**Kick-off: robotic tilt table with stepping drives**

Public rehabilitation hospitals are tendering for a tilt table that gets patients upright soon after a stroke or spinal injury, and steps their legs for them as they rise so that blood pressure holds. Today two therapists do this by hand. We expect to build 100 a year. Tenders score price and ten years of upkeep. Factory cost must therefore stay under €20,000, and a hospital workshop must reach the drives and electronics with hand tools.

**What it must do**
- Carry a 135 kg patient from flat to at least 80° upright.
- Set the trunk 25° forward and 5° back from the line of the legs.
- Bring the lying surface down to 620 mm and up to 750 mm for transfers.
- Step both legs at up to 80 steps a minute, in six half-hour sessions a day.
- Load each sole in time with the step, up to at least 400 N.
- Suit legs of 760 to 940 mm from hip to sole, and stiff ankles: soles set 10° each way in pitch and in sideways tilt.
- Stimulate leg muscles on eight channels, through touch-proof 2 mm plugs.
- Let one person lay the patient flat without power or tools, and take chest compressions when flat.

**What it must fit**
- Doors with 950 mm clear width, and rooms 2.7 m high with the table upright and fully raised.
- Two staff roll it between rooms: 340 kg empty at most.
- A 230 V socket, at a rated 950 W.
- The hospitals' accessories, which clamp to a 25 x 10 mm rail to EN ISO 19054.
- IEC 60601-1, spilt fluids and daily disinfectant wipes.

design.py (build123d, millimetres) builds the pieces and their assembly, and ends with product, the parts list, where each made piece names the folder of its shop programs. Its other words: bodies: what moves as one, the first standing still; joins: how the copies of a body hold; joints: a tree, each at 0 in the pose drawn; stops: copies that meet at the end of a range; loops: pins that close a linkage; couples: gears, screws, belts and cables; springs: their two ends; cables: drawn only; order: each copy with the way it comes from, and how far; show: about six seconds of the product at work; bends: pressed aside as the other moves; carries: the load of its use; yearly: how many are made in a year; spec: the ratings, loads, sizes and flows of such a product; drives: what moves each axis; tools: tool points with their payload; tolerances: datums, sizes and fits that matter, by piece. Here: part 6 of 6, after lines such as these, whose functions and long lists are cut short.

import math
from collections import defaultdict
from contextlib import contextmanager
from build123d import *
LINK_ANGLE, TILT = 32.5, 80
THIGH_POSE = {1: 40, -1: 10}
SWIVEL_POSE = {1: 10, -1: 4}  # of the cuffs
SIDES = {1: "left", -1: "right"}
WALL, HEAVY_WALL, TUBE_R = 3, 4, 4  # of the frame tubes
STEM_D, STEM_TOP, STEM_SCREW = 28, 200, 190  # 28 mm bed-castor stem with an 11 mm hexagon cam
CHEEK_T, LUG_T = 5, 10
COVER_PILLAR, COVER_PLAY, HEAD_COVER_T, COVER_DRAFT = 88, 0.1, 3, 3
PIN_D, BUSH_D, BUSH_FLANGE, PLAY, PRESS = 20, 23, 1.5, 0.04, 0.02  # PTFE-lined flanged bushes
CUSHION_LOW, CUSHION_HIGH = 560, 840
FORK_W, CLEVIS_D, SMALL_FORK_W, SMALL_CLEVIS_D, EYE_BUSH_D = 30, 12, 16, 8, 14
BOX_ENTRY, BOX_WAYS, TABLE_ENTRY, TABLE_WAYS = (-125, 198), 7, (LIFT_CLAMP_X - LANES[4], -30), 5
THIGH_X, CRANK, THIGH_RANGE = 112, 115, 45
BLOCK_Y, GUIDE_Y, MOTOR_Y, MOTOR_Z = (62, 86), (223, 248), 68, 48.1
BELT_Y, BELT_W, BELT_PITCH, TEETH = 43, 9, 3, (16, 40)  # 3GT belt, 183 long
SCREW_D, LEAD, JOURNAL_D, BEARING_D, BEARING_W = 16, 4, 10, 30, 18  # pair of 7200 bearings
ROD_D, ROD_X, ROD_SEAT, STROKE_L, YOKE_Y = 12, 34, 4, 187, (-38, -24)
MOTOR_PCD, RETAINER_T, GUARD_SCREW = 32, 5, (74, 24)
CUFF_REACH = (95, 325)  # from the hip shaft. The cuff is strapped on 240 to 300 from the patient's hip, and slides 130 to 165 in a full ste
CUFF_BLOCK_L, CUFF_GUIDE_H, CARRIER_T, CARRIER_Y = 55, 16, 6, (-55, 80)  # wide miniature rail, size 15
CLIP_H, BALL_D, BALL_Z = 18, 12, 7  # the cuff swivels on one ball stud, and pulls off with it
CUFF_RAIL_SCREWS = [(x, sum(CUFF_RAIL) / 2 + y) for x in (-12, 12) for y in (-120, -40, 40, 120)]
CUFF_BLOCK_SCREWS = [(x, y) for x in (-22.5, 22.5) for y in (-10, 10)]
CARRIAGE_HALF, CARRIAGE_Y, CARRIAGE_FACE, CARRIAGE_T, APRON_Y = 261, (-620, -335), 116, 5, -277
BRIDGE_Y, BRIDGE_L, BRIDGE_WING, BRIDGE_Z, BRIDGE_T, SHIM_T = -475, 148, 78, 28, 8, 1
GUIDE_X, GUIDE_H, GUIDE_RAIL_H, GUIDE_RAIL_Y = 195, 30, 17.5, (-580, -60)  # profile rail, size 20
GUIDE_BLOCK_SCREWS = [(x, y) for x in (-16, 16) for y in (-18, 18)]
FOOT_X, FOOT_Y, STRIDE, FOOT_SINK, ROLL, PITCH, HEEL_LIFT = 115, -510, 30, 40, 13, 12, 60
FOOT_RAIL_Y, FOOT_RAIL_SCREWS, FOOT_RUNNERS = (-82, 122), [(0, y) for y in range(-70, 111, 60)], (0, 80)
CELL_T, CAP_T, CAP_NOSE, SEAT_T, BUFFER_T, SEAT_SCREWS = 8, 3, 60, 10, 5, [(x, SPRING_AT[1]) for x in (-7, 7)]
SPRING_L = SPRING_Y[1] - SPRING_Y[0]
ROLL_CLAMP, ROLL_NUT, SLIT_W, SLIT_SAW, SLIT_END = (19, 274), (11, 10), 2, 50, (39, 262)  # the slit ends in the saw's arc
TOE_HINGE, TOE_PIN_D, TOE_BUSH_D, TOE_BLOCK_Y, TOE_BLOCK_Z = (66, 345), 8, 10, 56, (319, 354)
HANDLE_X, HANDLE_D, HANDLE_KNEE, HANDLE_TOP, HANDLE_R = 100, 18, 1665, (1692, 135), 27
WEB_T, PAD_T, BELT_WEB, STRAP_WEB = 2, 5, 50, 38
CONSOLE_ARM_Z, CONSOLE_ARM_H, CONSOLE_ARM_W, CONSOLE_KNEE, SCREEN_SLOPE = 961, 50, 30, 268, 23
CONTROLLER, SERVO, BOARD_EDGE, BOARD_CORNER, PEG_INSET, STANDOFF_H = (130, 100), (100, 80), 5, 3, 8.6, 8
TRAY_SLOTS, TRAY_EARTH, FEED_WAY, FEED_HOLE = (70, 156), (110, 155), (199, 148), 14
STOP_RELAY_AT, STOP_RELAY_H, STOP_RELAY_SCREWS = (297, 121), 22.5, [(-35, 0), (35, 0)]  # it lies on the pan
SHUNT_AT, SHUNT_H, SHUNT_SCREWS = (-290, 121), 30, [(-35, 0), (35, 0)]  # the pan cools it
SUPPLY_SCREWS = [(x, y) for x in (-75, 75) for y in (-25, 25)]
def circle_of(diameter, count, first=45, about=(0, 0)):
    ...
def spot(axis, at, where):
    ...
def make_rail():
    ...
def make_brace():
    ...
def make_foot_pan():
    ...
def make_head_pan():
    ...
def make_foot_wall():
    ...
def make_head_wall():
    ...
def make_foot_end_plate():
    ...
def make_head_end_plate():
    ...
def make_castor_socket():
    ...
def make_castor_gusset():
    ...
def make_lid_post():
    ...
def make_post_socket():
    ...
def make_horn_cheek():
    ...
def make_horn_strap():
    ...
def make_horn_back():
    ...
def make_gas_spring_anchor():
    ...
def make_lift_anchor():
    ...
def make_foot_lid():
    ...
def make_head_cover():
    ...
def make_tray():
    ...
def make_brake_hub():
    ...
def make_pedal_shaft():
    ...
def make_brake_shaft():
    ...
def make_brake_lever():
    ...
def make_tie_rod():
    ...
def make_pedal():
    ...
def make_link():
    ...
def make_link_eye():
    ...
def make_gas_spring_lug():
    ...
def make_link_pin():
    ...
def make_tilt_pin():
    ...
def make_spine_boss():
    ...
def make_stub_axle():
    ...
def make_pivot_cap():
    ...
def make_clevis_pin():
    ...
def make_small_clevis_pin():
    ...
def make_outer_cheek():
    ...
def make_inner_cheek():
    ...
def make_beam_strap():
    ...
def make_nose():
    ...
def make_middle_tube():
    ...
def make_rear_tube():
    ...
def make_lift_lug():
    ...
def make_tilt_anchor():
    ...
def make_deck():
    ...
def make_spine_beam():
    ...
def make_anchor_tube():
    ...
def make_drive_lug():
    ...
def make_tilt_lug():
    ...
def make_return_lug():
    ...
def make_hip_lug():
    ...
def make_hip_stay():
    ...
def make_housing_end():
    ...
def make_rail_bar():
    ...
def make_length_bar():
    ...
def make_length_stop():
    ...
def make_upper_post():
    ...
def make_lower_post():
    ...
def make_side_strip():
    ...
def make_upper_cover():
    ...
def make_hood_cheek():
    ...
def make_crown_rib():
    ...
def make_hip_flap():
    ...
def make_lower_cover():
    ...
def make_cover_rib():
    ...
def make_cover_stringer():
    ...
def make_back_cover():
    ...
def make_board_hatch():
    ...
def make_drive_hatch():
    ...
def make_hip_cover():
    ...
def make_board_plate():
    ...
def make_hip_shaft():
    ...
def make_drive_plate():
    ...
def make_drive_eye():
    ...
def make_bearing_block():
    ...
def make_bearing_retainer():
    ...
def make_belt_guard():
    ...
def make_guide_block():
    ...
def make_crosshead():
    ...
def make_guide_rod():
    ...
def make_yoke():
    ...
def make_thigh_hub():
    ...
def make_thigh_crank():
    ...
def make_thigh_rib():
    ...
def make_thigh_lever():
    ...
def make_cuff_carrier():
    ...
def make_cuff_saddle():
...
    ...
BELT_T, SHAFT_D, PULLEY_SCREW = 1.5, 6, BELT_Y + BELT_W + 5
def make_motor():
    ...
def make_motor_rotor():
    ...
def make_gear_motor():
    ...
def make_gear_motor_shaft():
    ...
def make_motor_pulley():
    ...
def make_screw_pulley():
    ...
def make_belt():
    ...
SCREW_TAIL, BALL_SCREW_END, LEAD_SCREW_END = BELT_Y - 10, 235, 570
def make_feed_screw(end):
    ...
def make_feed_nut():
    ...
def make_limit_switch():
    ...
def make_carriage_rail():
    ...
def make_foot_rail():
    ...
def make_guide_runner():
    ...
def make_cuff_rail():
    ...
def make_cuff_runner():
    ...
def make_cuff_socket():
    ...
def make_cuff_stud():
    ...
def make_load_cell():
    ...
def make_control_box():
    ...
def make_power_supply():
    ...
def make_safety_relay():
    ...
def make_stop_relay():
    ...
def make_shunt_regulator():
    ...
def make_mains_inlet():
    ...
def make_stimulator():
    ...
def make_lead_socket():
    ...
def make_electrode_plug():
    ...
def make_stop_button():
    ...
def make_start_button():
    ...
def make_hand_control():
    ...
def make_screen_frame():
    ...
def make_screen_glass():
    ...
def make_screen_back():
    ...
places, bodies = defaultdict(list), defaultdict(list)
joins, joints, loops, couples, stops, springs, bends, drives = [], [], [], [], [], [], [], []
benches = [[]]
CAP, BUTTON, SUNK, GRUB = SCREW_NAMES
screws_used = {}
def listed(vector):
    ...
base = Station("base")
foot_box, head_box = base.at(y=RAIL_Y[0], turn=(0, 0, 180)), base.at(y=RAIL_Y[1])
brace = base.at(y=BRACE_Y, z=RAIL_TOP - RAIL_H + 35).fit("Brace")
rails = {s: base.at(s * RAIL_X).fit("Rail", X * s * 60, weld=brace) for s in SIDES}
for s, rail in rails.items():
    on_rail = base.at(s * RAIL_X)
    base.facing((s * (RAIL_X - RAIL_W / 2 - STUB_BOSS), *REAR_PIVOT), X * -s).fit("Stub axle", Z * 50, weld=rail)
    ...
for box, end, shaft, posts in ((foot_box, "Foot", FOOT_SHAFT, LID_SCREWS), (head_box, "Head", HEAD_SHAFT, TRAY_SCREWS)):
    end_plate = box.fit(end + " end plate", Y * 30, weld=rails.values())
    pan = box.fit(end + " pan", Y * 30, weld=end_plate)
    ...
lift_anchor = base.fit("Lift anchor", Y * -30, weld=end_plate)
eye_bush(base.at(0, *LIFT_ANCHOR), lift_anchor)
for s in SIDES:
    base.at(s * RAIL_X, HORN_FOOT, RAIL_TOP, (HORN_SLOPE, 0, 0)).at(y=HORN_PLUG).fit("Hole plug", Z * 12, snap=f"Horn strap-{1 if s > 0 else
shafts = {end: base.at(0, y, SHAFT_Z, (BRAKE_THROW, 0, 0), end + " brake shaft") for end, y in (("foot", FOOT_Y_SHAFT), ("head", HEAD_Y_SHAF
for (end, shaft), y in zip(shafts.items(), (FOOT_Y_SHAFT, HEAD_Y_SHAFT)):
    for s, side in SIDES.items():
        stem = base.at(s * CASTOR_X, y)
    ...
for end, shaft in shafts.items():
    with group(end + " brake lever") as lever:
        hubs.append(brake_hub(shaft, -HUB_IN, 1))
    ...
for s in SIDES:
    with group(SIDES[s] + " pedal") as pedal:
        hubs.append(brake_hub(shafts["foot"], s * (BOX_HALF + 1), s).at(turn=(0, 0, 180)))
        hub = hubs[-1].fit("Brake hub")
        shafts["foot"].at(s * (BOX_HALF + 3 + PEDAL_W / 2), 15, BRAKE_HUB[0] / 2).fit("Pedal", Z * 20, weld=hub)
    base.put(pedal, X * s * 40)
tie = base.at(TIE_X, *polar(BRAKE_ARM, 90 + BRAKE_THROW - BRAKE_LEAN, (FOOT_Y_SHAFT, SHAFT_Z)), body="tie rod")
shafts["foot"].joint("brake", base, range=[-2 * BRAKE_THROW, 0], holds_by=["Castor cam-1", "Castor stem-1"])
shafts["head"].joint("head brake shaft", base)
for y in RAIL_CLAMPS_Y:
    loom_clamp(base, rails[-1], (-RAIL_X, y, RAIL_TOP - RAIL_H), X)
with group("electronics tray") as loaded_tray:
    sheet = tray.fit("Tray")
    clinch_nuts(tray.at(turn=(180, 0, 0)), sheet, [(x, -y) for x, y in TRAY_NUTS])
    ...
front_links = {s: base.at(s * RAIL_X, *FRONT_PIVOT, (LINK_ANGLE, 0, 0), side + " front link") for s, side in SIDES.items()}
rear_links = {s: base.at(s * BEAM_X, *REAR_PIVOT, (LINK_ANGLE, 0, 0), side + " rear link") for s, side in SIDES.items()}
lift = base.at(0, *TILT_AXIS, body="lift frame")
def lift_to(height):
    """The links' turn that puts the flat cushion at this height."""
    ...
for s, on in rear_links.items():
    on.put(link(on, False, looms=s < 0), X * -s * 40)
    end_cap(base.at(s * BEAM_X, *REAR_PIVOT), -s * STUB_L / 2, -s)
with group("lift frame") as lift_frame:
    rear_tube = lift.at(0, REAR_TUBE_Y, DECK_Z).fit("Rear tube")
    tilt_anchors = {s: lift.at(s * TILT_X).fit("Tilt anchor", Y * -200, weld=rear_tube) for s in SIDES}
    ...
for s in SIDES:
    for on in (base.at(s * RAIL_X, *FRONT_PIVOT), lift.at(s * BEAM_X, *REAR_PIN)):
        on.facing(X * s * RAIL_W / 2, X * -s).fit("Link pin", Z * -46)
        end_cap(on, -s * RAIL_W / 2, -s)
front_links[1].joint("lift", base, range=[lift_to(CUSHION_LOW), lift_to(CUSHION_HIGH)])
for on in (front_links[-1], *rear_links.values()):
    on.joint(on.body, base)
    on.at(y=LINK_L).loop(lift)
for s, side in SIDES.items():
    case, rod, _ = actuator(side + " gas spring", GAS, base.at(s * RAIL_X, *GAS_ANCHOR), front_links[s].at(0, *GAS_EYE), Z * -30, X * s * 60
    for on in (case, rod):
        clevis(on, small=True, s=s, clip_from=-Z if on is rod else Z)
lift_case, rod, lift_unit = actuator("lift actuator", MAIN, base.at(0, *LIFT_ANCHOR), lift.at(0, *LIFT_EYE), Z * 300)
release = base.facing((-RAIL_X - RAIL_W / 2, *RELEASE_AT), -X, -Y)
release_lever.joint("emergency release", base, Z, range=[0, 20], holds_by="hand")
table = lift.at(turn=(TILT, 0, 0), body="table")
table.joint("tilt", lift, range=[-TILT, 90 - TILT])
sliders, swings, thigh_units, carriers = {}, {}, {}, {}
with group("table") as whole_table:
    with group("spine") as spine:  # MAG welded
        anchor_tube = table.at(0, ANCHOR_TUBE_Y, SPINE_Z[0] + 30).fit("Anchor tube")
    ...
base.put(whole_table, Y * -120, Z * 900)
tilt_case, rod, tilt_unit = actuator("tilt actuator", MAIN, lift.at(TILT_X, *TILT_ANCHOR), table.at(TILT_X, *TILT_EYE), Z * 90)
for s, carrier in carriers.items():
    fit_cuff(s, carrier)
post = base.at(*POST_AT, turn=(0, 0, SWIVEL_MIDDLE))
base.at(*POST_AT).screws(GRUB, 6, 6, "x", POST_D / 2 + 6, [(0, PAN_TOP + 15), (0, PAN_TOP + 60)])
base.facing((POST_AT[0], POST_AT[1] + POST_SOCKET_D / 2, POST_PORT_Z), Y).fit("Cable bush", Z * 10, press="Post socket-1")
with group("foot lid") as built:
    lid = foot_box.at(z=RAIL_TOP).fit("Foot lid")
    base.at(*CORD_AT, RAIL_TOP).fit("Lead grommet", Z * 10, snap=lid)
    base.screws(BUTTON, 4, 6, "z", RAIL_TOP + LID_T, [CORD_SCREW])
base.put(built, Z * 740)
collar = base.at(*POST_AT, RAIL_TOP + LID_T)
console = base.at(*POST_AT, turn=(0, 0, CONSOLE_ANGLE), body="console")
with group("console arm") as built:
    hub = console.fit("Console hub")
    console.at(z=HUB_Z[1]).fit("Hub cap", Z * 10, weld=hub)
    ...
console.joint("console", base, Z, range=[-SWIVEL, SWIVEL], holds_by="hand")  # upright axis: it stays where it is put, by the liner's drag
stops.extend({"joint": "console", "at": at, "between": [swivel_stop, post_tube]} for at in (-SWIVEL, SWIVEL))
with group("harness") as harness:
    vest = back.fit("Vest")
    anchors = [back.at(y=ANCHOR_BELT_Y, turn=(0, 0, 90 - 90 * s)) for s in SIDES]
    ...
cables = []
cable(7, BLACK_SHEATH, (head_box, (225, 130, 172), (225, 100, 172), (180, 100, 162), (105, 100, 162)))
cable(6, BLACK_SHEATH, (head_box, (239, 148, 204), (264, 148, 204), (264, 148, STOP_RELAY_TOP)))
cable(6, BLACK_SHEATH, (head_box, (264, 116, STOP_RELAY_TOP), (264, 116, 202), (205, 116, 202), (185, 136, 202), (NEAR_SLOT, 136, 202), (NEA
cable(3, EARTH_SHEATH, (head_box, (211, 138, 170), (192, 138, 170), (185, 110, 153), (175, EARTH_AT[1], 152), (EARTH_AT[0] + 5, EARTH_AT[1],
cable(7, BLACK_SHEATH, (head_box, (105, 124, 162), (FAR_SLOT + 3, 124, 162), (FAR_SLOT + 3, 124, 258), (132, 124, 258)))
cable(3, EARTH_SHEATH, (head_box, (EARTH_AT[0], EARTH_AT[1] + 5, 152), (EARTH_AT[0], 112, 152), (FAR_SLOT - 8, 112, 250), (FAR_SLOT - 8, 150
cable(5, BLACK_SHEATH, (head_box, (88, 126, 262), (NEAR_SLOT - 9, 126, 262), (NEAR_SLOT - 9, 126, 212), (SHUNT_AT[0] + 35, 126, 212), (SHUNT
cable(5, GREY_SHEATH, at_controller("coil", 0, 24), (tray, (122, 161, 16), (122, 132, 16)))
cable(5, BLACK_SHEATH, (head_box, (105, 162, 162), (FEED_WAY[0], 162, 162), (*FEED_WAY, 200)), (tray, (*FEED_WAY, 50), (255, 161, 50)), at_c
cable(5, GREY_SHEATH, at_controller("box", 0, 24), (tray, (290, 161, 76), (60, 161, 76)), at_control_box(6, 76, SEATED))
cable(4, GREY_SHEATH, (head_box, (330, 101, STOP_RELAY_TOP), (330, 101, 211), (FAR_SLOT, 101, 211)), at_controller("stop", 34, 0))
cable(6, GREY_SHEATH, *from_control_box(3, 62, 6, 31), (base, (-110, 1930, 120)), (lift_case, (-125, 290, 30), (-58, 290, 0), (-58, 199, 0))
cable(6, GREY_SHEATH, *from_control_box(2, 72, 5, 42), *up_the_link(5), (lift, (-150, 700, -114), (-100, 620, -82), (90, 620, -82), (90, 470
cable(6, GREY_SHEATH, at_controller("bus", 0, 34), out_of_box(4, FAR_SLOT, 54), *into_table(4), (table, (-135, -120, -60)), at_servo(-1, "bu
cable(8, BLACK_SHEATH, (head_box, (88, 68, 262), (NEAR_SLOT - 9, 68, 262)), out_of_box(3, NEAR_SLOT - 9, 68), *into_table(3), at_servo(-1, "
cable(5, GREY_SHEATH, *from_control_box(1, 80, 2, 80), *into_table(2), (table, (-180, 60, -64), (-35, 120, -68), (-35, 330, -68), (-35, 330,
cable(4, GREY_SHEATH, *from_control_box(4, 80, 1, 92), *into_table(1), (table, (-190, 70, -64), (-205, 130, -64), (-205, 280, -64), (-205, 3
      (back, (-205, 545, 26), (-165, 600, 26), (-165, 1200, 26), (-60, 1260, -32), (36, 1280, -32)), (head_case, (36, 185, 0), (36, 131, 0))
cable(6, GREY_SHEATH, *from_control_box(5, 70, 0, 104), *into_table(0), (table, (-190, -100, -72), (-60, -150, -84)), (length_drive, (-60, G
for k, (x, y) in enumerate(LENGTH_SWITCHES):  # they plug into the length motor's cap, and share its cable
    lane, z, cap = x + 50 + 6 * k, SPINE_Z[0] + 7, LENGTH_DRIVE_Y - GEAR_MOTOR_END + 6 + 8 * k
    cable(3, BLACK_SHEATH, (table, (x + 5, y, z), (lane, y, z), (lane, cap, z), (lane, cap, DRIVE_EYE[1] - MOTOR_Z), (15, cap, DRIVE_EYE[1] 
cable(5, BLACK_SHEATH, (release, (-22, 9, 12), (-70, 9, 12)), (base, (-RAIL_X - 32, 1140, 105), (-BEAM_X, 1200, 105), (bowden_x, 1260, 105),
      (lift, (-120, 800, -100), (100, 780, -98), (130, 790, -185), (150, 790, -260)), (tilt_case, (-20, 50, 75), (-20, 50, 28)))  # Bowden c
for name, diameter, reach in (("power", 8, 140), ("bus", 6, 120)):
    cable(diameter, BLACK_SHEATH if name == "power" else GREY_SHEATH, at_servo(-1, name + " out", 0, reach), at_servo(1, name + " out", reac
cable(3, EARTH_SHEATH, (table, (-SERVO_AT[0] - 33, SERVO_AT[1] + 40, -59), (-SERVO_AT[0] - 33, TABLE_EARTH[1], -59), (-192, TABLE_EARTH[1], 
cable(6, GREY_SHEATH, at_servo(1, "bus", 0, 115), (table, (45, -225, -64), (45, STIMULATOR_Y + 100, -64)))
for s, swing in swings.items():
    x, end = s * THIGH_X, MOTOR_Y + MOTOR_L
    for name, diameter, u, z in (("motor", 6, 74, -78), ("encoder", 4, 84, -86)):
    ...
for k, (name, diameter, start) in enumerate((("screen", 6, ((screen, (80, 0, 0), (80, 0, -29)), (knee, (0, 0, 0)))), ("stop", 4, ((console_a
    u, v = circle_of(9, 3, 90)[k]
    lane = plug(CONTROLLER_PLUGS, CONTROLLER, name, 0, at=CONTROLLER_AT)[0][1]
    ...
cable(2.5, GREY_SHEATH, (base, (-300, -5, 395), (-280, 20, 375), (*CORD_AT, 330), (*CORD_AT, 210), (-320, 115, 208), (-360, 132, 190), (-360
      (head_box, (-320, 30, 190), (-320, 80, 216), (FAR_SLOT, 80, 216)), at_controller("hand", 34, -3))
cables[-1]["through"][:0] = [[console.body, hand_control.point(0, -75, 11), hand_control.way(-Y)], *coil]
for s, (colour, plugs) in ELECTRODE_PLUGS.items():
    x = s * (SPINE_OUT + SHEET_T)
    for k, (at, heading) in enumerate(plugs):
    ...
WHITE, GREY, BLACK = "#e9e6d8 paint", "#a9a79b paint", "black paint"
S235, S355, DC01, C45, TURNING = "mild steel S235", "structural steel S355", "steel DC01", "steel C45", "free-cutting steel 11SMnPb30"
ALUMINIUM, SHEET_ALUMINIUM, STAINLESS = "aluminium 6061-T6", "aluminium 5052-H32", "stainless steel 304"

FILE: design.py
# Cut edges of metal sheet are broken 0.2 to 0.5 before the coat: tumbled, chamfered on the mill or brushed. They are drawn square
MADE = {
    (S235, WHITE): "Rail, Brace, Foot pan, Head pan, Foot wall, Head wall, Foot end plate, Head end plate, Castor socket, Castor gusset, Lid post, Post socket, Horn cheek, Horn strap, Horn back, "
                   "Gas spring anchor, Link, Link eye, Gas spring lug, Beam strap, Nose, Middle tube, Rear tube, Spine boss, Anchor tube, Housing end, "
                   "Rail bar, Length bar, Length stop, Upper post, Lower post, Carriage bar, Apron, Handle sleeve, Top tube, Head tube, Back hub, Outrigger, Rail post, Head hinge lug, Turn cheek, Turn bar, Head anchor, "
                   "Head lever, Head plate, Post, Console hub, Stop boss, Hub cap, Console arm, Screen arm, Screen plate",
    (S355, WHITE): "Lift anchor, Stub axle, Outer cheek, Inner cheek, Lift lug, Tilt anchor, Spine beam, Drive lug, Tilt lug, Return lug, Hip lug, Hip stay, Hip tube, Back tube, Back arm, Hip crank, Carriage, Slider, Spring seat",
    (DC01, WHITE): "Deck, Back cover, Board hatch, Drive hatch, Hip cover",
    (S235, GREY): "Brake hub, Brake lever, Tie rod",
    (S355, GREY): "Pedal",
    ("alloy steel 42CrMo4", "zinc steel"): "Pedal shaft, Brake shaft, Hip shaft",  # bar bought quenched and tempered
    (S355, "zinc steel"): "Bridge, Bearing retainer",
    (S355, "chrome"): "Thigh hub, Thigh crank, Thigh rib, Thigh lever",
    (C45, "zinc steel"): "Link pin, Clevis pin, Small clevis pin, Spigot",
    (C45, "blackened steel"): "Tilt pin",
    (TURNING, "zinc steel"): "Pivot cap",
    (TURNING, "blackened steel"): "Stride spacer, Pitch spacer",
    ("hardened shaft steel", "steel"): "Guide rod",
    ("galvanised steel DX51D", "zinc steel"): "Tray, Board plate, Belt guard",
    ("spring steel", "blackened steel"): "Foot spring",
    (STAINLESS, "stainless steel"): "Cradle, Accessory rail, Top handle, Strap clamp, Band clamp, Strap plate, Carriage shim",
    (S235, BLACK): "Grab handle",
    (ALUMINIUM, "aluminium"): "Drive plate, Drive eye, Bearing block, Guide block, Crosshead, Yoke, Nut bracket, Post collar, Cuff carrier, Cuff saddle",
    (ALUMINIUM, BLACK): "Toe block",
    (ALUMINIUM, WHITE): "Foot arm, Roll block",
    (SHEET_ALUMINIUM, WHITE): "Upper cover, Hood cheek, Crown rib, Lower cover, Cover rib, Cover stringer",
    (SHEET_ALUMINIUM, GREY): "Foot lid",
    (SHEET_ALUMINIUM, "aluminium"): "Footplate",
    (SHEET_ALUMINIUM, BLACK): "Cuff shell",
    ("ABS", "#e9e6d8 plastic"): "Head cover",
    ("ABS", "black plastic"): "Side strip",
    ("acetal (POM)", "white plastic"): "Hub liner, Spring cap",
    ("rubber EPDM", "black rubber"): "Sole, Cradle pad",
    ("plywood", "plywood"): "Back board, Head board",
    ("foam", "#d9d2b0 plastic"): "Back foam, Head foam",
    ("fabric", "#141517 fabric"): "Back skin, Head skin, Cuff pad, Cuff band, Cuff tongue, Heel pad, Vest, Hip pad, Pelvic pad, Chest pad, Shoulder pad",  # the skins are PU-coated
    ("fabric", "#e9e6d8 fabric"): "Hip flap",  # PU-coated
    ("fabric", "#2a2b2e fabric"): "Ankle strap, Ankle tongue, Instep strap, Instep tongue, Anchor belt, Anchor tab, Hanger strap, Pelvic belt, Pelvic link, Chest belt, Chest link, Shoulder strap, Front strap, Groin tab, Groin strap",
    ("FR4", "green plastic"): "Controller board, Servo board",
}
pieces = {name: {"folder": name.lower().replace(" ", "_"), "material": material, "finish": finish} for (material, finish), names in MADE.items() for name in names.split(", ")}
pieces.update({name: {"bought": standard, **({"finish": "stainless steel"} if standard.startswith((BUTTON, SUNK)) else {})} for name, standard in screws_used.items()})
pieces.update({name: {"bought": standard} for name, standard in {
    "E-clip": "DIN6799 10", "Small E-clip": "DIN6799 7", "Jam nut": "ISO4032 M8", "Clinch nut": "CLINCH M4", "Dowel 8x100": "ISO2338 8x100",
    "Dowel 10x14": "ISO2338 10x14", "Dowel 5x16": "ISO2338 5x16",
    "Standoff": "STANDOFF M3x8", "Pan screw": "TAPPING 4.2x13"}.items()})
PITCHES = {3: 0.5, 4: 0.7, 5: 0.8, 6: 1, 8: 1.25}


def thread(size, axis, start, end, spots=((0, 0),), male=False, pitch=None):
    return [{"male": male, "d": size, "pitch": pitch or PITCHES[size], "from": listed(spot(axis, start, at)), "to": listed(spot(axis, end, at))} for at in spots]


def buy(name, *parts):
    """A bought unit; each part is (piece, material, finish, grams) and its threads."""
    for piece, material, finish, grams, *threads in parts:
        pieces[piece] = {"bought": name, "material": material, "finish": finish, "grams": grams, **({"threads": threads[0]} if threads else {})}


LIGHT, DARK, PLASTIC = "#c9cbc8 plastic", "black plastic", "ABS"
RUNNER_THREADS = thread(5, "z", GUIDE_H, GUIDE_H - 8, GUIDE_BLOCK_SCREWS)
MOTOR_THREADS = thread(3, "y", 0, 8, circle_of(MOTOR_PCD, 4))
TAIL_THREAD = thread(JOURNAL_D, "y", SCREW_TAIL, BELT_Y + 1, male=True, pitch=1)
buy("twin-wheel bed castor 125 with central total and direction lock, 180 kg", ("Castor stem", "steel", "zinc steel", 380, thread(6, "x", STEM_D / 2, -STEM_D / 2, [(0, STEM_SCREW)])), ("Castor cam", "steel", "zinc steel", 20),
    ("Castor body", "PA6", "#3c3e40 plastic", 420), ("Castor wheel", "PA6", "#77797a plastic", 400), ("Castor tyre", "TPU", "#303234 rubber", 85))
buy("push-rod actuator 24 V 10 A, 12 kN push and pull, 8 mm/s, stroke 280, with brake, safety nut, end stops, end switches, pulse sensor, and hand release with lowering brake", ("Main actuator", PLASTIC, LIGHT, 4600), ("Main actuator rod", "steel", "#55575a paint", 1100))
buy("push-rod actuator 24 V 6 A, 10 kN push and pull, 4 mm/s, stroke 80, with brake, safety nut, end stops, end switches and pulse sensor", ("Hip actuator", PLASTIC, LIGHT, 3200), ("Hip actuator rod", "steel", "stainless steel", 500))
buy("push-rod actuator 24 V 2 A, 1.5 kN push and pull, 5 mm/s, stroke 20, self-locking, with end switches and pulse sensor", ("Head actuator", PLASTIC, LIGHT, 850), ("Head actuator rod", "steel", "stainless steel", 160))
buy("gas spring 10/22, 1000 N, stroke 100, with clevis ends", ("Gas spring", "steel", BLACK, 330), ("Gas spring rod", "steel", "blackened steel", 130))
buy("gas spring 14/28, 2000 N extended and 3000 N compressed, stroke 450, 1080 between its clevis ends, damped as it extends", ("Return spring", "steel", BLACK, 980), ("Return spring rod", "steel", "blackened steel", 740))
buy("brushed DC motor 40 mm, 48 V 150 W, with encoder", ("Motor", "steel", "blackened steel", 360, MOTOR_THREADS), ("Motor rotor", "steel", "steel", 160))
buy("DC motor 40 mm, 24 V 150 W, with planetary gearbox 12:1, spring-applied brake 0.4 Nm and absolute multi-turn encoder", ("Gear motor", "steel", "blackened steel", 760, MOTOR_THREADS), ("Gear motor shaft", "steel", "steel", 190))
buy("ball screw 16 x 4 with flange nut, end machined", ("Ball screw", "steel", "steel", 240, TAIL_THREAD), ("Ball nut", "steel", "steel", 170))
buy("lead screw Tr16 x 4 with flange nut, end machined", ("Lead screw", "steel", "steel", 640, TAIL_THREAD), ("Lead nut", "phosphor bronze", "bronze", 190))
buy("angular contact bearing pair 7200, 10 x 30 x 18, sealed", ("Bearing outer ring", "bearing steel 100Cr6", "steel", 40), ("Bearing inner ring", "bearing steel 100Cr6", "steel", 22))
buy("toothed pulley 3GT, 16 teeth, D bore 6", ("Motor pulley", ALUMINIUM, "aluminium", 8, thread(3, "z", 6, 2.5, [(0, PULLEY_SCREW)])))
buy("toothed pulley 3GT, 40 teeth, D bore 10", ("Screw pulley", ALUMINIUM, "aluminium", 42))
buy("toothed belt 183-3GT-9", ("Toothed belt", "rubber CR", "black rubber", 4))
buy("profile rail guide, size 20", ("Carriage rail", "steel", "steel", 1140), ("Foot rail", "steel", "steel", 460, thread(6, "z", 0, 10, FOOT_RAIL_SCREWS)), ("Guide runner", "steel", "steel", 300, RUNNER_THREADS))
buy("wide miniature rail guide, size 15, tapped from below", ("Cuff rail", "stainless steel 420", "steel", 820, thread(4, "z", 0, 9.5, CUFF_RAIL_SCREWS)),
    ("Cuff runner", "stainless steel 420", "steel", 150, thread(4, "z", CUFF_GUIDE_H, CUFF_GUIDE_H - 5.8, CUFF_BLOCK_SCREWS)))
buy("ball stud 12 and sprung snap socket, 200 N pull-off, 0.4 Nm drag", ("Cuff socket", "steel", "zinc steel", 14, thread(6, "z", 0, -CARRIER_T, male=True)), ("Cuff stud", "steel", "zinc steel", 20, thread(4, "z", CLIP_H, CLIP_H - 8.5)))
for name, web, loop, hook in (("Cuff", BELT_WEB, 230, 110), ("Ankle", STRAP_WEB, 155, 100), ("Instep", BELT_WEB, 155, 105)):
    for side, length in (("loop", loop), ("hook", hook)):
        buy(f"sew-on {side} tape {web} x {length} for the {name.lower()} strap", (f"{name} {side} tape", "fabric", "#141517 fabric", round(web * length * 0.0003, 1)))
buy("PTFE-lined flanged bush 20 x 23 x 11.5", ("Flanged bush", "phosphor bronze", "bronze", 13))
buy("PTFE-lined bush 12 x 14 x 10", ("Eye bush", "phosphor bronze", "bronze", 3))
buy("polymer sleeve bush 12 x 14 x 25", ("Guide bush", "acetal (POM)", "#d8c87a plastic", 1.5))
buy("polymer sleeve bush 8 x 10 x 10", ("Toe bush", "acetal (POM)", "#d8c87a plastic", 0.4))
buy("rubber buffer ring 12 x 20 x 5", ("Stroke buffer", "rubber NBR", "black rubber", 1))
buy("rubber buffer ring 8.5 x 20 x 5", ("Foot buffer", "rubber NBR", "black rubber", 1.5))
buy("polyurethane buffer tube 8.5 x 24, cut to length", ("Sink buffer", "TPU", "#b98a3a rubber", 26))
buy("serrated locking plate 40, 60 teeth, with four drive pins", ("Rosette", "steel", "blackened steel", 100))
buy("shoulder screw ISO 7379 10 x 30, M8", ("Shoulder screw", "steel", "blackened steel", 33, thread(8, "z", -SHOULDER_L, -SHOULDER_L - SHOULDER_THREAD, male=True)))

buy("knurled press-in nut M8, 11 x 10", ("Press nut", "steel", "zinc steel", 3.5, thread(8, "z", 0, ROLL_NUT[1])))
buy("rubber handle grip 18 x 23", ("Handle grip", "rubber EPDM", "#303234 rubber", 27))
for piece, ways in (("Box cable entry", BOX_WAYS), ("Table cable entry", TABLE_WAYS)):
    buy(f"split cable entry with strain relief, {ways} ways for 4 to 8 mm", (piece, "PA6", "black plastic", 4 * ways))
buy("rubber-lined cable clamp, 7 ways for 4 to 8 mm", ("Loom clamp", "PA6", "black plastic", 16))
buy("end bracket of a miniature energy chain 8 x 8, R25", ("Chain bracket", "PA6", "black plastic", 2.5))
buy("ribbed oval plug 16 x 50", ("Beam plug", "LDPE", "#3c3e40 plastic", 3))
buy("nylon brush strip 32 high, self-adhesive back, cut to length", ("Slot brush", "PA6", "black plastic", 25))
pieces["Slot brush"]["flexible"] = True
buy("ribbed nylon cable bush 22 x 18", ("Cable bush", "PA6", "black plastic", 1))
buy("ball screw lock nut M10 x 1 with locking screw", ("Lock nut", "steel", "blackened steel", 9, thread(JOURNAL_D, "z", 0, 8, pitch=1)))
buy("blind rivet nut M5, flush head", ("Rivet nut", "steel", "zinc steel", 2, thread(5, "z", -11, 0)))
buy("ribbed tube plug 40 x 40", ("Tube plug", "LDPE", "#e9e6d8 plastic", 6))
buy("ribbed tube plug 50 x 30 with a cable way", ("Arm plug", "LDPE", "#e9e6d8 plastic", 6))
buy("ring terminal M4 for the earth wire", ("Small earth tag", "copper", "tin", 0.4))
buy("hole plug 22", ("Hole plug", "LDPE", "#3c3e40 plastic", 1.7))
buy("ribbed blanking plug 32", ("Block plug", "LDPE", "#e9e6d8 plastic", 1.9))
for piece, wall in (("Lead grommet", CARRIAGE_T), ("Long grommet", BRIDGE_T)):
    buy(f"rubber grommet 5 x 10 x {wall}", (piece, "rubber EPDM", "#a9a79b rubber", 0.7))
buy(f"rubber grommet 8 x {FEED_HOLE} x 2", ("Tray grommet", "rubber EPDM", "black rubber", 1))
buy("foot release lever with return spring and Bowden cable", ("Release bracket", "steel", "zinc steel", 170), ("Release lever", "PA6", "#c0281e plastic", 45))
buy("polyurethane buffer 30 x 20, 90 Shore A, with a steel washer for M5", ("Flat buffer", "TPU", "black rubber", 16))
buy("large washer 5.3 x 15 x 1.2", ("Large washer", STAINLESS, "stainless steel", 1.4))
buy("T-nut M6 for wood", ("T-nut", "steel", "zinc steel", 5, thread(6, "z", -11, 1.5)))
buy("T-slot nut DIN 508 M8 x 10", ("Slot nut", "steel", "blackened steel", 14, thread(8, "z", 6, -6)))
buy(f"hexagon pillar M5 x {COVER_PILLAR}, male and female", ("Cover pillar", "steel", "zinc steel", 37, thread(5, "z", 0, -10, male=True) + thread(5, "z", COVER_PILLAR, COVER_PILLAR - 14)))
for piece, stud in (("Stride lever", 40), ("Roll lever", 50), ("Pitch lever", 63)):
    buy(f"adjustable clamp lever M8 x {stud}", (piece, "zinc", BLACK, 90 + stud * 0.4, thread(8, "z", 0, -stud, male=True)))
for piece, web in (("Belt buckle", BELT_WEB), ("Strap buckle", STRAP_WEB)):
    buy(f"side-release buckle {web} mm", (piece, "acetal (POM)", "#3c3e40 plastic", 25))
buy("bolt-on cam buckle 50 mm with spring, holds 5 kN", ("Hanger buckle", "steel", "zinc steel", 150), ("Hanger cam", "zinc", "zinc steel", 70))
buy("ring load cell 2 kN, 350 ohm bridge, 3.3 to 10 V", ("Load cell", STAINLESS, "stainless steel", 35))
buy("inductive limit switch 24 V, NPN, 3 mm on all metals", ("Limit switch", PLASTIC, DARK, 12))
buy("actuator control box 230 V / 24 V 350 W, 8 sockets", ("Control box", PLASTIC, LIGHT, 4200))
buy("medical power supply 230 V, 600 W with fan: 48 V 500 W (1200 W peak) and 24 V 100 W", ("Power supply", "aluminium", "aluminium", 1100, thread(4, "z", 0, 7, SUPPLY_SCREWS)))
buy("shunt regulator 48 V with braking resistor and thermal cut-out, 50 W (500 W peak)", ("Shunt regulator", "aluminium", "aluminium", 250, thread(4, "z", 0, 7, SHUNT_SCREWS)))
buy("two-channel safety contactor with mirror contact, coil 24 V, contacts 60 V 40 A", ("Safety relay", PLASTIC, "yellow plastic", 380))
buy("emergency stop relay 24 V 2 W, two pulsed channels, feedback loop, three safely separated contacts 230 V 6 A", ("Stop relay", PLASTIC, "yellow plastic", 200, thread(4, "z", 0, 7, STOP_RELAY_SCREWS)))
buy("mains inlet IEC C14 230 V 10 A with switch, fuses and filter", ("Mains inlet", PLASTIC, DARK, 140))
buy("ring terminal M5 for the earth wire", ("Earth tag", "copper", "tin", 0.5))
buy("muscle stimulator 24 V, 8 isolated channels", ("Stimulator", PLASTIC, LIGHT, 750))
buy("snap-in touch-proof lead socket, 2 poles", ("Lead socket", PLASTIC, "#3c3e40 plastic", 3))
buy("electrode plug 2 mm, touch-proof, red", ("Red electrode plug", PLASTIC, "#b0392b plastic", 2))
buy("electrode plug 2 mm, touch-proof, blue", ("Blue electrode plug", PLASTIC, "#2f6fb5 plastic", 2))
buy("emergency stop button 16 mm, 2 NC, 24 V", ("Stop button", PLASTIC, "#a3201c plastic", 28, thread(16, "z", 0, -12, male=True, pitch=1)))
buy("push button 12 mm, 24 V", ("Start button", STAINLESS, "stainless steel", 9, thread(12, "z", 0, -10, male=True, pitch=0.75)))
buy("hand control 5 V, 16 hold-to-run keys, with magnet and coiled cord", ("Hand control", PLASTIC, LIGHT, 190))
buy("medical touch computer 15.6 inch, 24 V 40 W, VESA 75", ("Screen back", "aluminium", BLACK, 2900, thread(4, "z", 0, 10, VESA_SCREWS)), ("Screen frame", PLASTIC, "#dcdcd2 plastic", 1100), ("Screen glass", "glass", "#1c2a44 plastic", 500))


def placed(name, piece):
    return [at * piece for at in places[name]]


if __name__ == "__main__":
    assembly = Compound(children=[
        *placed("Brace", make_brace()),  # Brace
        *placed("Rail", make_rail()),  # Rail
        *placed("Stub axle", make_stub_axle()),  # Stub axle
        *placed("Horn cheek", make_horn_cheek()),  # Horn cheek
        *placed("Horn strap", make_horn_strap()),  # Horn strap
        *placed("Horn back", make_horn_back()),  # Horn back
        *placed("Gas spring anchor", make_gas_spring_anchor()),  # Gas spring anchor
        *placed("Foot end plate", make_foot_end_plate()),  # Foot end plate
        *placed("Foot pan", make_foot_pan()),  # Foot pan
        *placed("Castor socket", make_castor_socket()),  # Castor socket
        *placed("Castor gusset", make_castor_gusset()),  # Castor gusset
        *placed("Lid post", make_lid_post()),  # Lid post
        *placed("Post socket", make_post_socket()),  # Post socket
        *placed("Foot wall", make_foot_wall()),  # Foot wall
        *placed("Head end plate", make_head_end_plate()),  # Head end plate
        *placed("Head pan", make_head_pan()),  # Head pan
        *placed("Head wall", make_head_wall()),  # Head wall
        *placed("Lift anchor", make_lift_anchor()),  # Lift anchor
        *placed("Hole plug", make_hole_plug()),  # Hole plug
        *placed("Castor stem", make_castor_stem()),  # Castor stem
        *placed("Castor cam", make_castor_cam()),  # Castor cam
        *placed("Castor body", make_castor_body()),  # Castor body
        *placed("Castor wheel", make_castor_wheel()),  # Castor wheel
        *placed("Castor tyre", make_castor_tyre()),  # Castor tyre
        *placed("Brake hub", make_brake_hub()),  # Brake hub
        *placed("Brake lever", make_brake_lever()),  # Brake lever
        *placed("Pedal shaft", make_pedal_shaft()),  # Pedal shaft
        *placed("Brake shaft", make_brake_shaft()),  # Brake shaft
        *placed("Pedal", make_pedal()),  # Pedal
        *placed("Set screw M6x6", make_screw(GRUB, 6, 6)),  # Set screw M6x6
        *placed("Tie rod", make_tie_rod()),  # Tie rod
        *placed("Small clevis pin", make_small_clevis_pin()),  # Small clevis pin
        *placed("Small E-clip", make_e_clip(SMALL_CLEVIS_D)),  # Small E-clip
        *placed("Power supply", make_power_supply()),  # Power supply
        *placed("Stop relay", make_stop_relay()),  # Stop relay
        *placed("Shunt regulator", make_shunt_regulator()),  # Shunt regulator
        *placed("Button screw M4x10", make_screw(BUTTON, 4, 10)),  # Button screw M4x10
        *placed("Mains inlet", make_mains_inlet()),  # Mains inlet
        *placed("Button screw M3x6", make_screw(BUTTON, 3, 6)),  # Button screw M3x6
        *placed("Earth tag", make_ring(10, 5.3, 1)),  # Earth tag
        *placed("Button screw M5x6", make_screw(BUTTON, 5, 6)),  # Button screw M5x6
        *placed("Box cable entry", make_cable_entry(BOX_WAYS)),  # Box cable entry
        *placed("Loom clamp", make_loom_clamp()),  # Loom clamp
        *placed("Button screw M5x20", make_screw(BUTTON, 5, 20)),  # Button screw M5x20
        *placed("Tray", make_tray()),  # Tray
        *placed("Tray grommet", make_grommet(8, FEED_HOLE, 2)),  # Tray grommet
        *placed("Clinch nut", make_clinch_nut()),  # Clinch nut
        *placed("Small earth tag", make_ring(8, 4.3, 1)),  # Small earth tag
        *placed("Button screw M4x8", make_screw(BUTTON, 4, 8)),  # Button screw M4x8
        *placed("Standoff", make_ring(4.2, 3, STANDOFF_H)),  # Standoff
        *placed("Controller board", make_controller_board()),  # Controller board
        *placed("Control box", make_control_box()),  # Control box
        *placed("Safety relay", make_safety_relay()),  # Safety relay
        *placed("Cover pillar", make_cover_pillar()),  # Cover pillar
        *placed("Head cover", make_head_cover()),  # Head cover
        *placed("Large washer", make_ring(15, 5.3, 1.2)),  # Large washer
        *placed("Link", make_link()),  # Link
        *placed("Link eye", make_link_eye()),  # Link eye
        *placed("Flanged bush", make_bush()),  # Flanged bush
        *placed("Pivot cap", make_pivot_cap()),  # Pivot cap
        *placed("Countersunk screw M8x20", make_screw(SUNK, 8, 20)),  # Countersunk screw M8x20
        *placed("Rear tube", make_rear_tube()),  # Rear tube
        *placed("Tilt anchor", make_tilt_anchor()),  # Tilt anchor
        *placed("Inner cheek", make_inner_cheek()),  # Inner cheek
        *placed("Middle tube", make_middle_tube()),  # Middle tube
        *placed("Lift lug", make_lift_lug()),  # Lift lug
        *placed("Nose", make_nose()),  # Nose
        *placed("Outer cheek", make_outer_cheek()),  # Outer cheek
        *placed("Beam strap", make_beam_strap()),  # Beam strap
        *placed("Beam plug", make_beam_plug()),  # Beam plug
        *placed("Rivet nut", make_rivet_nut()),  # Rivet nut
        *placed("Gas spring lug", make_gas_spring_lug()),  # Gas spring lug
        *placed("Link pin", make_link_pin()),  # Link pin
        *placed("Gas spring", make_gas_cylinder("Lift")),  # Gas spring
        *placed("Gas spring rod", make_gas_rod("Lift")),  # Gas spring rod
        *placed("Main actuator", make_actuator_case("Main")),  # Main actuator
        *placed("Main actuator rod", make_actuator_rod("Main")),  # Main actuator rod
        *placed("Clevis pin", make_clevis_pin()),  # Clevis pin
        *placed("E-clip", make_e_clip(CLEVIS_D)),  # E-clip
        *placed("Release bracket", make_release_bracket()),  # Release bracket
        *placed("Release lever", make_release_lever()),  # Release lever
        *placed("Button screw M5x12", make_screw(BUTTON, 5, 12)),  # Button screw M5x12
        *placed("Deck", make_deck()),  # Deck
        *placed("Anchor tube", make_anchor_tube()),  # Anchor tube
        *placed("Drive lug", make_drive_lug()),  # Drive lug
        *placed("Hip stay", make_hip_stay()),  # Hip stay
        *placed("Spine beam", make_spine_beam()),  # Spine beam
        *placed("Length bar", make_length_bar()),  # Length bar
        *placed("Housing end", make_housing_end()),  # Housing end
        *placed("Tilt lug", make_tilt_lug()),  # Tilt lug
        *placed("Return lug", make_return_lug()),  # Return lug
        *placed("Spine boss", make_spine_boss()),  # Spine boss
        *placed("Rail bar", make_rail_bar()),  # Rail bar
        *placed("Length stop", make_length_stop()),  # Length stop
        *placed("Hip lug", make_hip_lug()),  # Hip lug
        *placed("Upper post", make_upper_post()),  # Upper post
        *placed("Lower post", make_lower_post()),  # Lower post
        *placed("Eye bush", make_ring(EYE_BUSH_D, CLEVIS_D, LUG_T)),  # Eye bush
        *placed("Guide runner", make_guide_runner()),  # Guide runner
        *placed("Carriage rail", make_carriage_rail()),  # Carriage rail
        *placed("Cap screw M5x16", make_screw(CAP, 5, 16)),  # Cap screw M5x16
        *placed("Lead screw", make_feed_screw(LEAD_SCREW_END)),  # Lead screw
        *placed("Lead nut", make_feed_nut()),  # Lead nut
        *placed("Nut bracket", make_nut_bracket()),  # Nut bracket
        *placed("Cap screw M5x20", make_screw(CAP, 5, 20)),  # Cap screw M5x20
        *placed("Bearing block", make_bearing_block()),  # Bearing block
        *placed("Dowel 5x16", make_dowel(5, 16)),  # Dowel 5x16
        *placed("Bearing outer ring", make_ring(BEARING_D, 20, BEARING_W)),  # Bearing outer ring
        *placed("Bearing inner ring", make_ring(19.9, JOURNAL_D, BEARING_W)),  # Bearing inner ring
        *placed("Bearing retainer", make_bearing_retainer()),  # Bearing retainer
        *placed("Button screw M4x16", make_screw(BUTTON, 4, 16)),  # Button screw M4x16
        *placed("Gear motor", make_gear_motor()),  # Gear motor
        *placed("Gear motor shaft", make_gear_motor_shaft()),  # Gear motor shaft
        *placed("Cap screw M3x12", make_screw(CAP, 3, 12)),  # Cap screw M3x12
        *placed("Motor pulley", make_motor_pulley()),  # Motor pulley
        *placed("Set screw M3x4", make_screw(GRUB, 3, 4)),  # Set screw M3x4
        *placed("Screw pulley", make_screw_pulley()),  # Screw pulley
        *placed("Lock nut", make_nut(JOURNAL_D, 16, 8)),  # Lock nut
        *placed("Toothed belt", make_belt()),  # Toothed belt
        *placed("Belt guard", make_belt_guard()),  # Belt guard
        *placed("Cap screw M6x20", make_screw(CAP, 6, 20)),  # Cap screw M6x20
        *placed("Bridge", make_bridge()),  # Bridge
        *placed("Chain bracket", make_chain_bracket()),  # Chain bracket
        *placed("Cap screw M5x14", make_screw(CAP, 5, 14)),  # Cap screw M5x14
        *placed("Long grommet", make_grommet(5, 10, BRIDGE_T)),  # Long grommet
        *placed("Ball screw", make_feed_screw(BALL_SCREW_END)),  # Ball screw
        *placed("Ball nut", make_feed_nut()),  # Ball nut
        *placed("Crosshead", make_crosshead()),  # Crosshead
        *placed("Guide rod", make_guide_rod()),  # Guide rod
        *placed("Cap screw M6x25", make_screw(CAP, 6, 25)),  # Cap screw M6x25
        *placed("Stroke buffer", make_ring(20, ROD_D - 0.4, 5)),  # Stroke buffer
        *placed("Motor", make_motor()),  # Motor
        *placed("Motor rotor", make_motor_rotor()),  # Motor rotor
        *placed("Drive plate", make_drive_plate()),  # Drive plate
        *placed("Guide block", make_guide_block()),  # Guide block
        *placed("Guide bush", make_ring(ROD_D + 2, ROD_D, GUIDE_Y[1] - GUIDE_Y[0])),  # Guide bush
        *placed("Drive eye", make_drive_eye()),  # Drive eye
        *placed("Yoke", make_yoke()),  # Yoke
        *placed("Limit switch", make_limit_switch()),  # Limit switch
        *placed("Cap screw M3x30", make_screw(CAP, 3, 30)),  # Cap screw M3x30
        *placed("Set screw M4x6", make_screw(GRUB, 4, 6)),  # Set screw M4x6
        *placed("Thigh hub", make_thigh_hub()),  # Thigh hub
        *placed("Thigh crank", make_thigh_crank()),  # Thigh crank
        *placed("Thigh rib", make_thigh_rib()),  # Thigh rib
        *placed("Thigh lever", make_thigh_lever()),  # Thigh lever
        *placed("Cuff rail", make_cuff_rail()),  # Cuff rail
        *placed("Cuff runner", make_cuff_runner()),  # Cuff runner
        *placed("Button screw M4x12", make_screw(BUTTON, 4, 12)),  # Button screw M4x12
        *placed("Cap screw M5x6", make_screw(CAP, 5, 6)),  # Cap screw M5x6
        *placed("Cuff carrier", make_cuff_carrier()),  # Cuff carrier
        *placed("Cuff saddle", make_cuff_saddle()),  # Cuff saddle
        *placed("Hip tube", make_hip_tube()),  # Hip tube
        *placed("Hip crank", make_hip_crank()),  # Hip crank
        *placed("Back tube", make_back_tube()),  # Back tube
        *placed("Head tube", make_head_tube()),  # Head tube
        *placed("Top tube", make_top_tube()),  # Top tube
        *placed("Head anchor", make_head_anchor()),  # Head anchor
        *placed("Handle sleeve", make_handle_sleeve()),  # Handle sleeve
        *placed("Back arm", make_back_arm()),  # Back arm
        *placed("Back hub", make_back_hub()),  # Back hub
        *placed("Head hinge lug", make_head_hinge_lug()),  # Head hinge lug
        *placed("Outrigger", make_outrigger()),  # Outrigger
        *placed("Rail post", make_rail_post()),  # Rail post
        *placed("Turn cheek", make_turn_cheek()),  # Turn cheek
        *placed("Turn bar", make_turn_bar()),  # Turn bar
        *placed("Tube plug", make_tube_plug(40, BACK_H, WALL)),  # Tube plug
        *placed("Hip shaft", make_hip_shaft()),  # Hip shaft
        *placed("Hip actuator", make_actuator_case("Hip")),  # Hip actuator
        *placed("Hip actuator rod", make_actuator_rod("Hip")),  # Hip actuator rod
        *placed("Head lever", make_head_lever()),  # Head lever
        *placed("Head plate", make_head_plate()),  # Head plate
        *placed("Head actuator", make_actuator_case("Head")),  # Head actuator
        *placed("Head actuator rod", make_actuator_rod("Head")),  # Head actuator rod
        *placed("Board plate", make_board_plate()),  # Board plate
        *placed("Servo board", make_servo_board()),  # Servo board
        *placed("Stimulator", make_stimulator()),  # Stimulator
        *placed("Hip cover", make_hip_cover()),  # Hip cover
        *placed("Flat buffer", make_flat_buffer()),  # Flat buffer
        *placed("Back cover", make_back_cover()),  # Back cover
        *placed("Board hatch", make_board_hatch()),  # Board hatch
        *placed("Drive hatch", make_drive_hatch()),  # Drive hatch
        *placed("Button screw M4x6", make_screw(BUTTON, 4, 6)),  # Button screw M4x6
        *placed("Table cable entry", make_cable_entry(TABLE_WAYS)),  # Table cable entry
        *placed("Lead socket", make_lead_socket()),  # Lead socket
        *placed("Side strip", make_side_strip()),  # Side strip
        *placed("Slot brush", make_slot_brush()),  # Slot brush
        *placed("Upper cover", make_upper_cover()),  # Upper cover
        *placed("Hood cheek", make_hood_cheek()),  # Hood cheek
        *placed("Crown rib", make_crown_rib()),  # Crown rib
        *placed("Lower cover", make_lower_cover()),  # Lower cover
        *placed("Cover rib", make_cover_rib()),  # Cover rib
        *placed("Cover stringer", make_cover_stringer()),  # Cover stringer
        *placed("Carriage", make_carriage()),  # Carriage
        *placed("Apron", make_apron()),  # Apron
        *placed("Carriage bar", make_carriage_bar()),  # Carriage bar
        *placed("Lead grommet", make_grommet(5, 10, CARRIAGE_T)),  # Lead grommet
        *placed("Grab handle", make_grab_handle()),  # Grab handle
        *placed("Button screw M6x12", make_screw(BUTTON, 6, 12)),  # Button screw M6x12
        *placed("Slider", make_slider()),  # Slider
        *placed("Dowel 10x14", make_dowel(10, 14)),  # Dowel 10x14
        *placed("Foot rail", make_foot_rail()),  # Foot rail
        *placed("Countersunk screw M6x16", make_screw(SUNK, 6, 16)),  # Countersunk screw M6x16
        *placed("Slot nut", make_slot_nut()),  # Slot nut
        *placed("Stride spacer", make_stride_spacer()),  # Stride spacer
        *placed("Stride lever", make_clamp_lever(40, 90)),  # Stride lever
        *placed("Foot arm", make_foot_arm()),  # Foot arm
        *placed("Spigot", make_spigot()),  # Spigot
        *placed("Cap screw M5x30", make_screw(CAP, 5, 30)),  # Cap screw M5x30
        *placed("Jam nut", make_nut(8, 13, 6.8)),  # Jam nut
        *placed("Foot buffer", make_ring(20, 8.5, BUFFER_T)),  # Foot buffer
        *placed("Load cell", make_load_cell()),  # Load cell
        *placed("Sink buffer", make_ring(24, 8.5, SPRING_L - CAP_NOSE - FOOT_SINK)),  # Sink buffer
        *placed("Foot spring", make_foot_spring()),  # Foot spring
        *placed("Spring cap", make_spring_cap()),  # Spring cap
        *placed("Spring seat", make_spring_seat()),  # Spring seat
        *placed("Cap screw M8x200", make_screw(CAP, 8, 200)),  # Cap screw M8x200
        *placed("Roll block", make_roll_block()),  # Roll block
        *placed("Press nut", make_ring(ROLL_NUT[0], 8, ROLL_NUT[1])),  # Press nut
        *placed("Rosette", make_rosette()),  # Rosette
        *placed("Block plug", make_block_plug()),  # Block plug
        *placed("Roll lever", make_clamp_lever(50, 65)),  # Roll lever
        *placed("Cradle", make_cradle()),  # Cradle
        *placed("Cradle pad", make_cradle_pad()),  # Cradle pad
        *placed("Shoulder screw", make_shoulder_screw()),  # Shoulder screw
        *placed("Pitch spacer", make_pitch_spacer()),  # Pitch spacer
        *placed("Pitch lever", make_clamp_lever(63, 65)),  # Pitch lever
        *placed("Toe block", make_toe_block()),  # Toe block
        *placed("Toe bush", make_ring(TOE_BUSH_D, TOE_PIN_D + PLAY, 10)),  # Toe bush
        *placed("Footplate", make_footplate()),  # Footplate
        *placed("Countersunk screw M4x12", make_screw(SUNK, 4, 12)),  # Countersunk screw M4x12
        *placed("Button screw M5x16", make_screw(BUTTON, 5, 16)),  # Button screw M5x16
        *placed("Sole", make_sole()),  # Sole
        *placed("Heel pad", make_heel_pad()),  # Heel pad
        *placed("Instep strap", make_instep_strap()),  # Instep strap
        *placed("Instep loop tape", make_tape("loop", BELT_WEB, INSTEP_ARCH)),  # Instep loop tape
        *placed("Instep tongue", make_instep_tongue()),  # Instep tongue
        *placed("Instep hook tape", make_tape("hook", BELT_WEB, INSTEP_ARCH)),  # Instep hook tape
        *placed("Ankle strap", make_ankle_strap()),  # Ankle strap
        *placed("Ankle loop tape", make_tape("loop", STRAP_WEB, ANKLE_ARCH)),  # Ankle loop tape
        *placed("Ankle tongue", make_ankle_tongue()),  # Ankle tongue
        *placed("Ankle hook tape", make_tape("hook", STRAP_WEB, ANKLE_ARCH)),  # Ankle hook tape

        *placed("Strap plate", make_strap_plate()),  # Strap plate
        *placed("Dowel 8x100", make_dowel(TOE_PIN_D, 100)),  # Dowel 8x100
        *placed("Carriage shim", make_carriage_shim()),  # Carriage shim
        *placed("Top handle", make_top_handle()),  # Top handle
        *placed("Handle grip", make_ring(23, HANDLE_D - 0.5, 2 * (HANDLE_X - HANDLE_R))),  # Handle grip
        *placed("Cap screw M8x55", make_screw(CAP, 8, 55)),  # Cap screw M8x55
        *placed("Accessory rail", make_accessory_rail()),  # Accessory rail
        *placed("Head board", make_head_board()),  # Head board
        *placed("Head foam", make_head_foam()),  # Head foam
        *placed("Head skin", make_head_skin()),  # Head skin
        *placed("Back board", make_back_board()),  # Back board
        *placed("T-nut", make_t_nut()),  # T-nut
        *placed("Back foam", make_back_foam()),  # Back foam
        *placed("Back skin", make_back_skin()),  # Back skin
        *placed("Hip flap", make_hip_flap()),  # Hip flap
        *placed("Pan screw", make_pan_screw()),  # Pan screw
        *placed("Button screw M6x16", make_screw(BUTTON, 6, 16)),  # Button screw M6x16
        *placed("Tilt pin", make_tilt_pin()),  # Tilt pin
        *placed("Countersunk screw M8x110", make_screw(SUNK, 8, 110)),  # Countersunk screw M8x110
        *placed("Return spring", make_gas_cylinder("Return")),  # Return spring
        *placed("Return spring rod", make_gas_rod("Return")),  # Return spring rod
        *placed("Cuff socket", make_cuff_socket()),  # Cuff socket
        *placed("Cuff stud", make_cuff_stud()),  # Cuff stud
        *placed("Cuff shell", make_cuff_shell()),  # Cuff shell
        *placed("Countersunk screw M4x10", make_screw(SUNK, 4, 10)),  # Countersunk screw M4x10
        *placed("Cuff pad", make_cuff_pad()),  # Cuff pad
        *placed("Cuff band", make_cuff_band()),  # Cuff band
        *placed("Cuff loop tape", make_tape("loop", BELT_WEB, CUFF_ARCH)),  # Cuff loop tape
        *placed("Cuff tongue", make_cuff_tongue()),  # Cuff tongue
        *placed("Cuff hook tape", make_tape("hook", BELT_WEB, CUFF_ARCH)),  # Cuff hook tape
        *placed("Band clamp", make_band_clamp()),  # Band clamp
        *placed("Post", make_post()),  # Post
        *placed("Cable bush", make_cable_bush()),  # Cable bush
        *placed("Foot lid", make_foot_lid()),  # Foot lid
        *placed("Countersunk screw M5x16", make_screw(SUNK, 5, 16)),  # Countersunk screw M5x16
        *placed("Post collar", make_post_collar()),  # Post collar
        *placed("Set screw M5x5", make_screw(GRUB, 5, 5)),  # Set screw M5x5
        *placed("Console hub", make_console_hub()),  # Console hub
        *placed("Hub cap", make_hub_cap()),  # Hub cap
        *placed("Stop boss", make_stop_boss()),  # Stop boss
        *placed("Console arm", make_console_arm()),  # Console arm
        *placed("Screen arm", make_screen_arm()),  # Screen arm
        *placed("Screen plate", make_screen_plate()),  # Screen plate
        *placed("Hub liner", make_hub_liner()),  # Hub liner
        *placed("Set screw M8x12", make_screw(GRUB, 8, 12)),  # Set screw M8x12
        *placed("Arm plug", make_tube_plug(CONSOLE_ARM_W, CONSOLE_ARM_H, 2.5, cable=8)),  # Arm plug
        *placed("Screen back", make_screen_back()),  # Screen back
        *placed("Screen frame", make_screen_frame()),  # Screen frame
        *placed("Screen glass", make_screen_glass()),  # Screen glass
        *placed("Cap screw M4x12", make_screw(CAP, 4, 12)),  # Cap screw M4x12
        *placed("Stop button", make_stop_button()),  # Stop button
        *placed("Start button", make_start_button()),  # Start button
        *placed("Hand control", make_hand_control()),  # Hand control
        *placed("Vest", make_vest()),  # Vest
        *placed("Anchor belt", make_anchor_belt()),  # Anchor belt
        *placed("Anchor tab", make_anchor_tab()),  # Anchor tab
        *placed("Belt buckle", make_buckle(BELT_WEB)),  # Belt buckle
        *placed("Pelvic belt", make_pelvic_belt()),  # Pelvic belt
        *placed("Hip pad", make_hip_pad()),  # Hip pad
        *placed("Pelvic pad", make_pelvic_pad()),  # Pelvic pad
        *placed("Pelvic link", make_pelvic_link()),  # Pelvic link
        *placed("Chest belt", make_chest_belt()),  # Chest belt
        *placed("Chest pad", make_chest_pad()),  # Chest pad
        *placed("Chest link", make_chest_link()),  # Chest link
        *placed("Groin tab", make_groin_tab()),  # Groin tab
        *placed("Groin strap", make_groin_strap()),  # Groin strap
        *placed("Strap buckle", make_buckle(STRAP_WEB)),  # Strap buckle
        *placed("Shoulder strap", make_shoulder_strap()),  # Shoulder strap
        *placed("Shoulder pad", make_shoulder_pad()),  # Shoulder pad
        *placed("Front strap", make_front_strap()),  # Front strap
        *placed("Hanger strap", make_hanger_strap()),  # Hanger strap
        *placed("Strap clamp", make_strap_clamp()),  # Strap clamp
        *placed("Hanger buckle", make_hanger_buckle()),  # Hanger buckle
        *placed("Hanger cam", make_hanger_cam()),  # Hanger cam
        *placed("Button screw M5x14", make_screw(BUTTON, 5, 14)),  # Button screw M5x14
        *placed("Red electrode plug", make_electrode_plug()),  # Red electrode plug
        *placed("Blue electrode plug", make_electrode_plug()),  # Blue electrode plug
    ])

# Drives, each rated at its shortest lever; with a patient of 135 kg, two thirds of him on the back section, lift, tilt and hip ask 1670, 1450 and 650 Nm.
#   lift, tilt, hip, head   12 kN x 194, 12 kN x 107 (150 when flat, where the load is), 10 kN x 106, 1.5 kN x 47
#   thigh                   0.18 Nm x 2.5 x 2 pi / 4 mm x 0.85 = 600 N x 106; 20 A give the peak; 7000 rpm give 80 steps a minute
#   leg length              the belt's rated 1.25 Nm x 2.5 x 2 pi / 4 mm x 0.35; patient and carriage weigh 1690 N
# Emergency lowering: upright with the back raised 30, table and patient lean forward with 730 Nm, and the return spring pushes them back with 920 Nm.
# Flat, it adds 270 Nm to the tilt drive's load. Its damping and the actuator's lowering brake set the speed. The table lands on its two buffers,
# with 14 of stroke left in both spring and actuator, and rests on them under chest compressions.
# The cuffs let go at 200 N to spare a leg in spasm. A step pulls with 140 N; the servo boards keep it under 180, and use the peak only to push.
# From the pulse sensors and the length encoder, the controller keeps carriage and back clear of floor and head cover: it raises the lift
# before it tilts, and doesn't lower it upright. At full lift the longest leg setting leaves 53 under the carriage.
# Every screw on a pivot or a drive goes in with threadlocker
drives += [
    {"joint": "lift", "by": lift_unit, "rated": 2330, "peak": 2560, "speed": 1.5, "brake": True},
    {"joint": "tilt", "by": tilt_unit, "rated": 1280, "peak": 1410, "speed": 3, "brake": True},
    {"joint": "hip", "by": hip_unit, "rated": 1060, "peak": 1160, "speed": 2, "brake": True},
    {"joint": "head raise", "by": head_unit, "rated": 70, "peak": 77, "speed": 5, "brake": True},
    {"joint": "leg length", "by": length_unit, "rated": 1710, "peak": 1880, "speed": 15, "brake": True},
    *({"joint": side + " thigh", "by": thigh_units[s], "rated": 64, "peak": 400, "speed": 92, "brake": False} for s, side in SIDES.items()),
]


def step(bent):
    """One leg bent, with its heel up; the other straight, on its spring."""
    move = {}
    for s, side in SIDES.items():
        thigh, reach, swivel, sink, heel = (THIGH_RANGE, 290, 11, 0, 35) if s == bent else (0, 160, 0, FOOT_SINK - 3, 0)
        move.update({side + " thigh": thigh - THIGH_POSE[s], side + " thigh cuff": CUFF_REACH[1] - reach, side + " thigh cuff swivel.turn": swivel - SWIVEL_POSE[s],
                     side + " foot spring": sink, side + " heel lift": heel})
    return move


STEP_LEFT, STEP_RIGHT = step(1), step(-1)

product = {
    "name": "Robotic tilt table with stepping drives",
    "yearly": 100,
    "pieces": {name: piece for name, piece in pieces.items() if name in places},
    "bodies": dict(bodies),
    "joins": joins,
    "joints": joints,
    "loops": loops,
    "couples": couples,
    "stops": stops,
    "springs": springs,
    "bends": bends,
    "drives": drives,
    "tools": [{"on": "Back skin-1", "at": table.point(0, 890, 250), "payload_kg": 92}, {"on": "Upper cover-1", "at": table.point(0, 190, 230), "payload_kg": 43}],  # one patient of 135 kg: trunk, head and arms; legs
    "cables": cables,
    "order": benches[0],
    "show": [
        {"move": {"tilt": -TILT}, "seconds": 1.5},
        {"move": {"lift": lift_to(CUSHION_LOW), "leg length": 150, "hip": 20, "head raise": 15}, "seconds": 1.2},
        {"move": {"lift": 0, "leg length": 0, "hip": 0, "head raise": 0, **STEP_RIGHT}, "seconds": 1.2},
        {"move": {"tilt": -TILT / 2, **STEP_LEFT}, "seconds": 0.9},
        {"move": {"tilt": 0, **STEP_RIGHT}, "seconds": 0.9},
        {"move": STEP_LEFT, "seconds": 0.8},
        {"move": STEP_RIGHT, "seconds": 0.8},
    ],
    "carries": [{"on": ["Sole-1", "Sole-2"], "newtons": 1325}],
    "tolerances": {"together": [["Carriage", "Bridge"]]},
    "spec": {"grams": 300000, "volts": 230, "watts": 950},
}
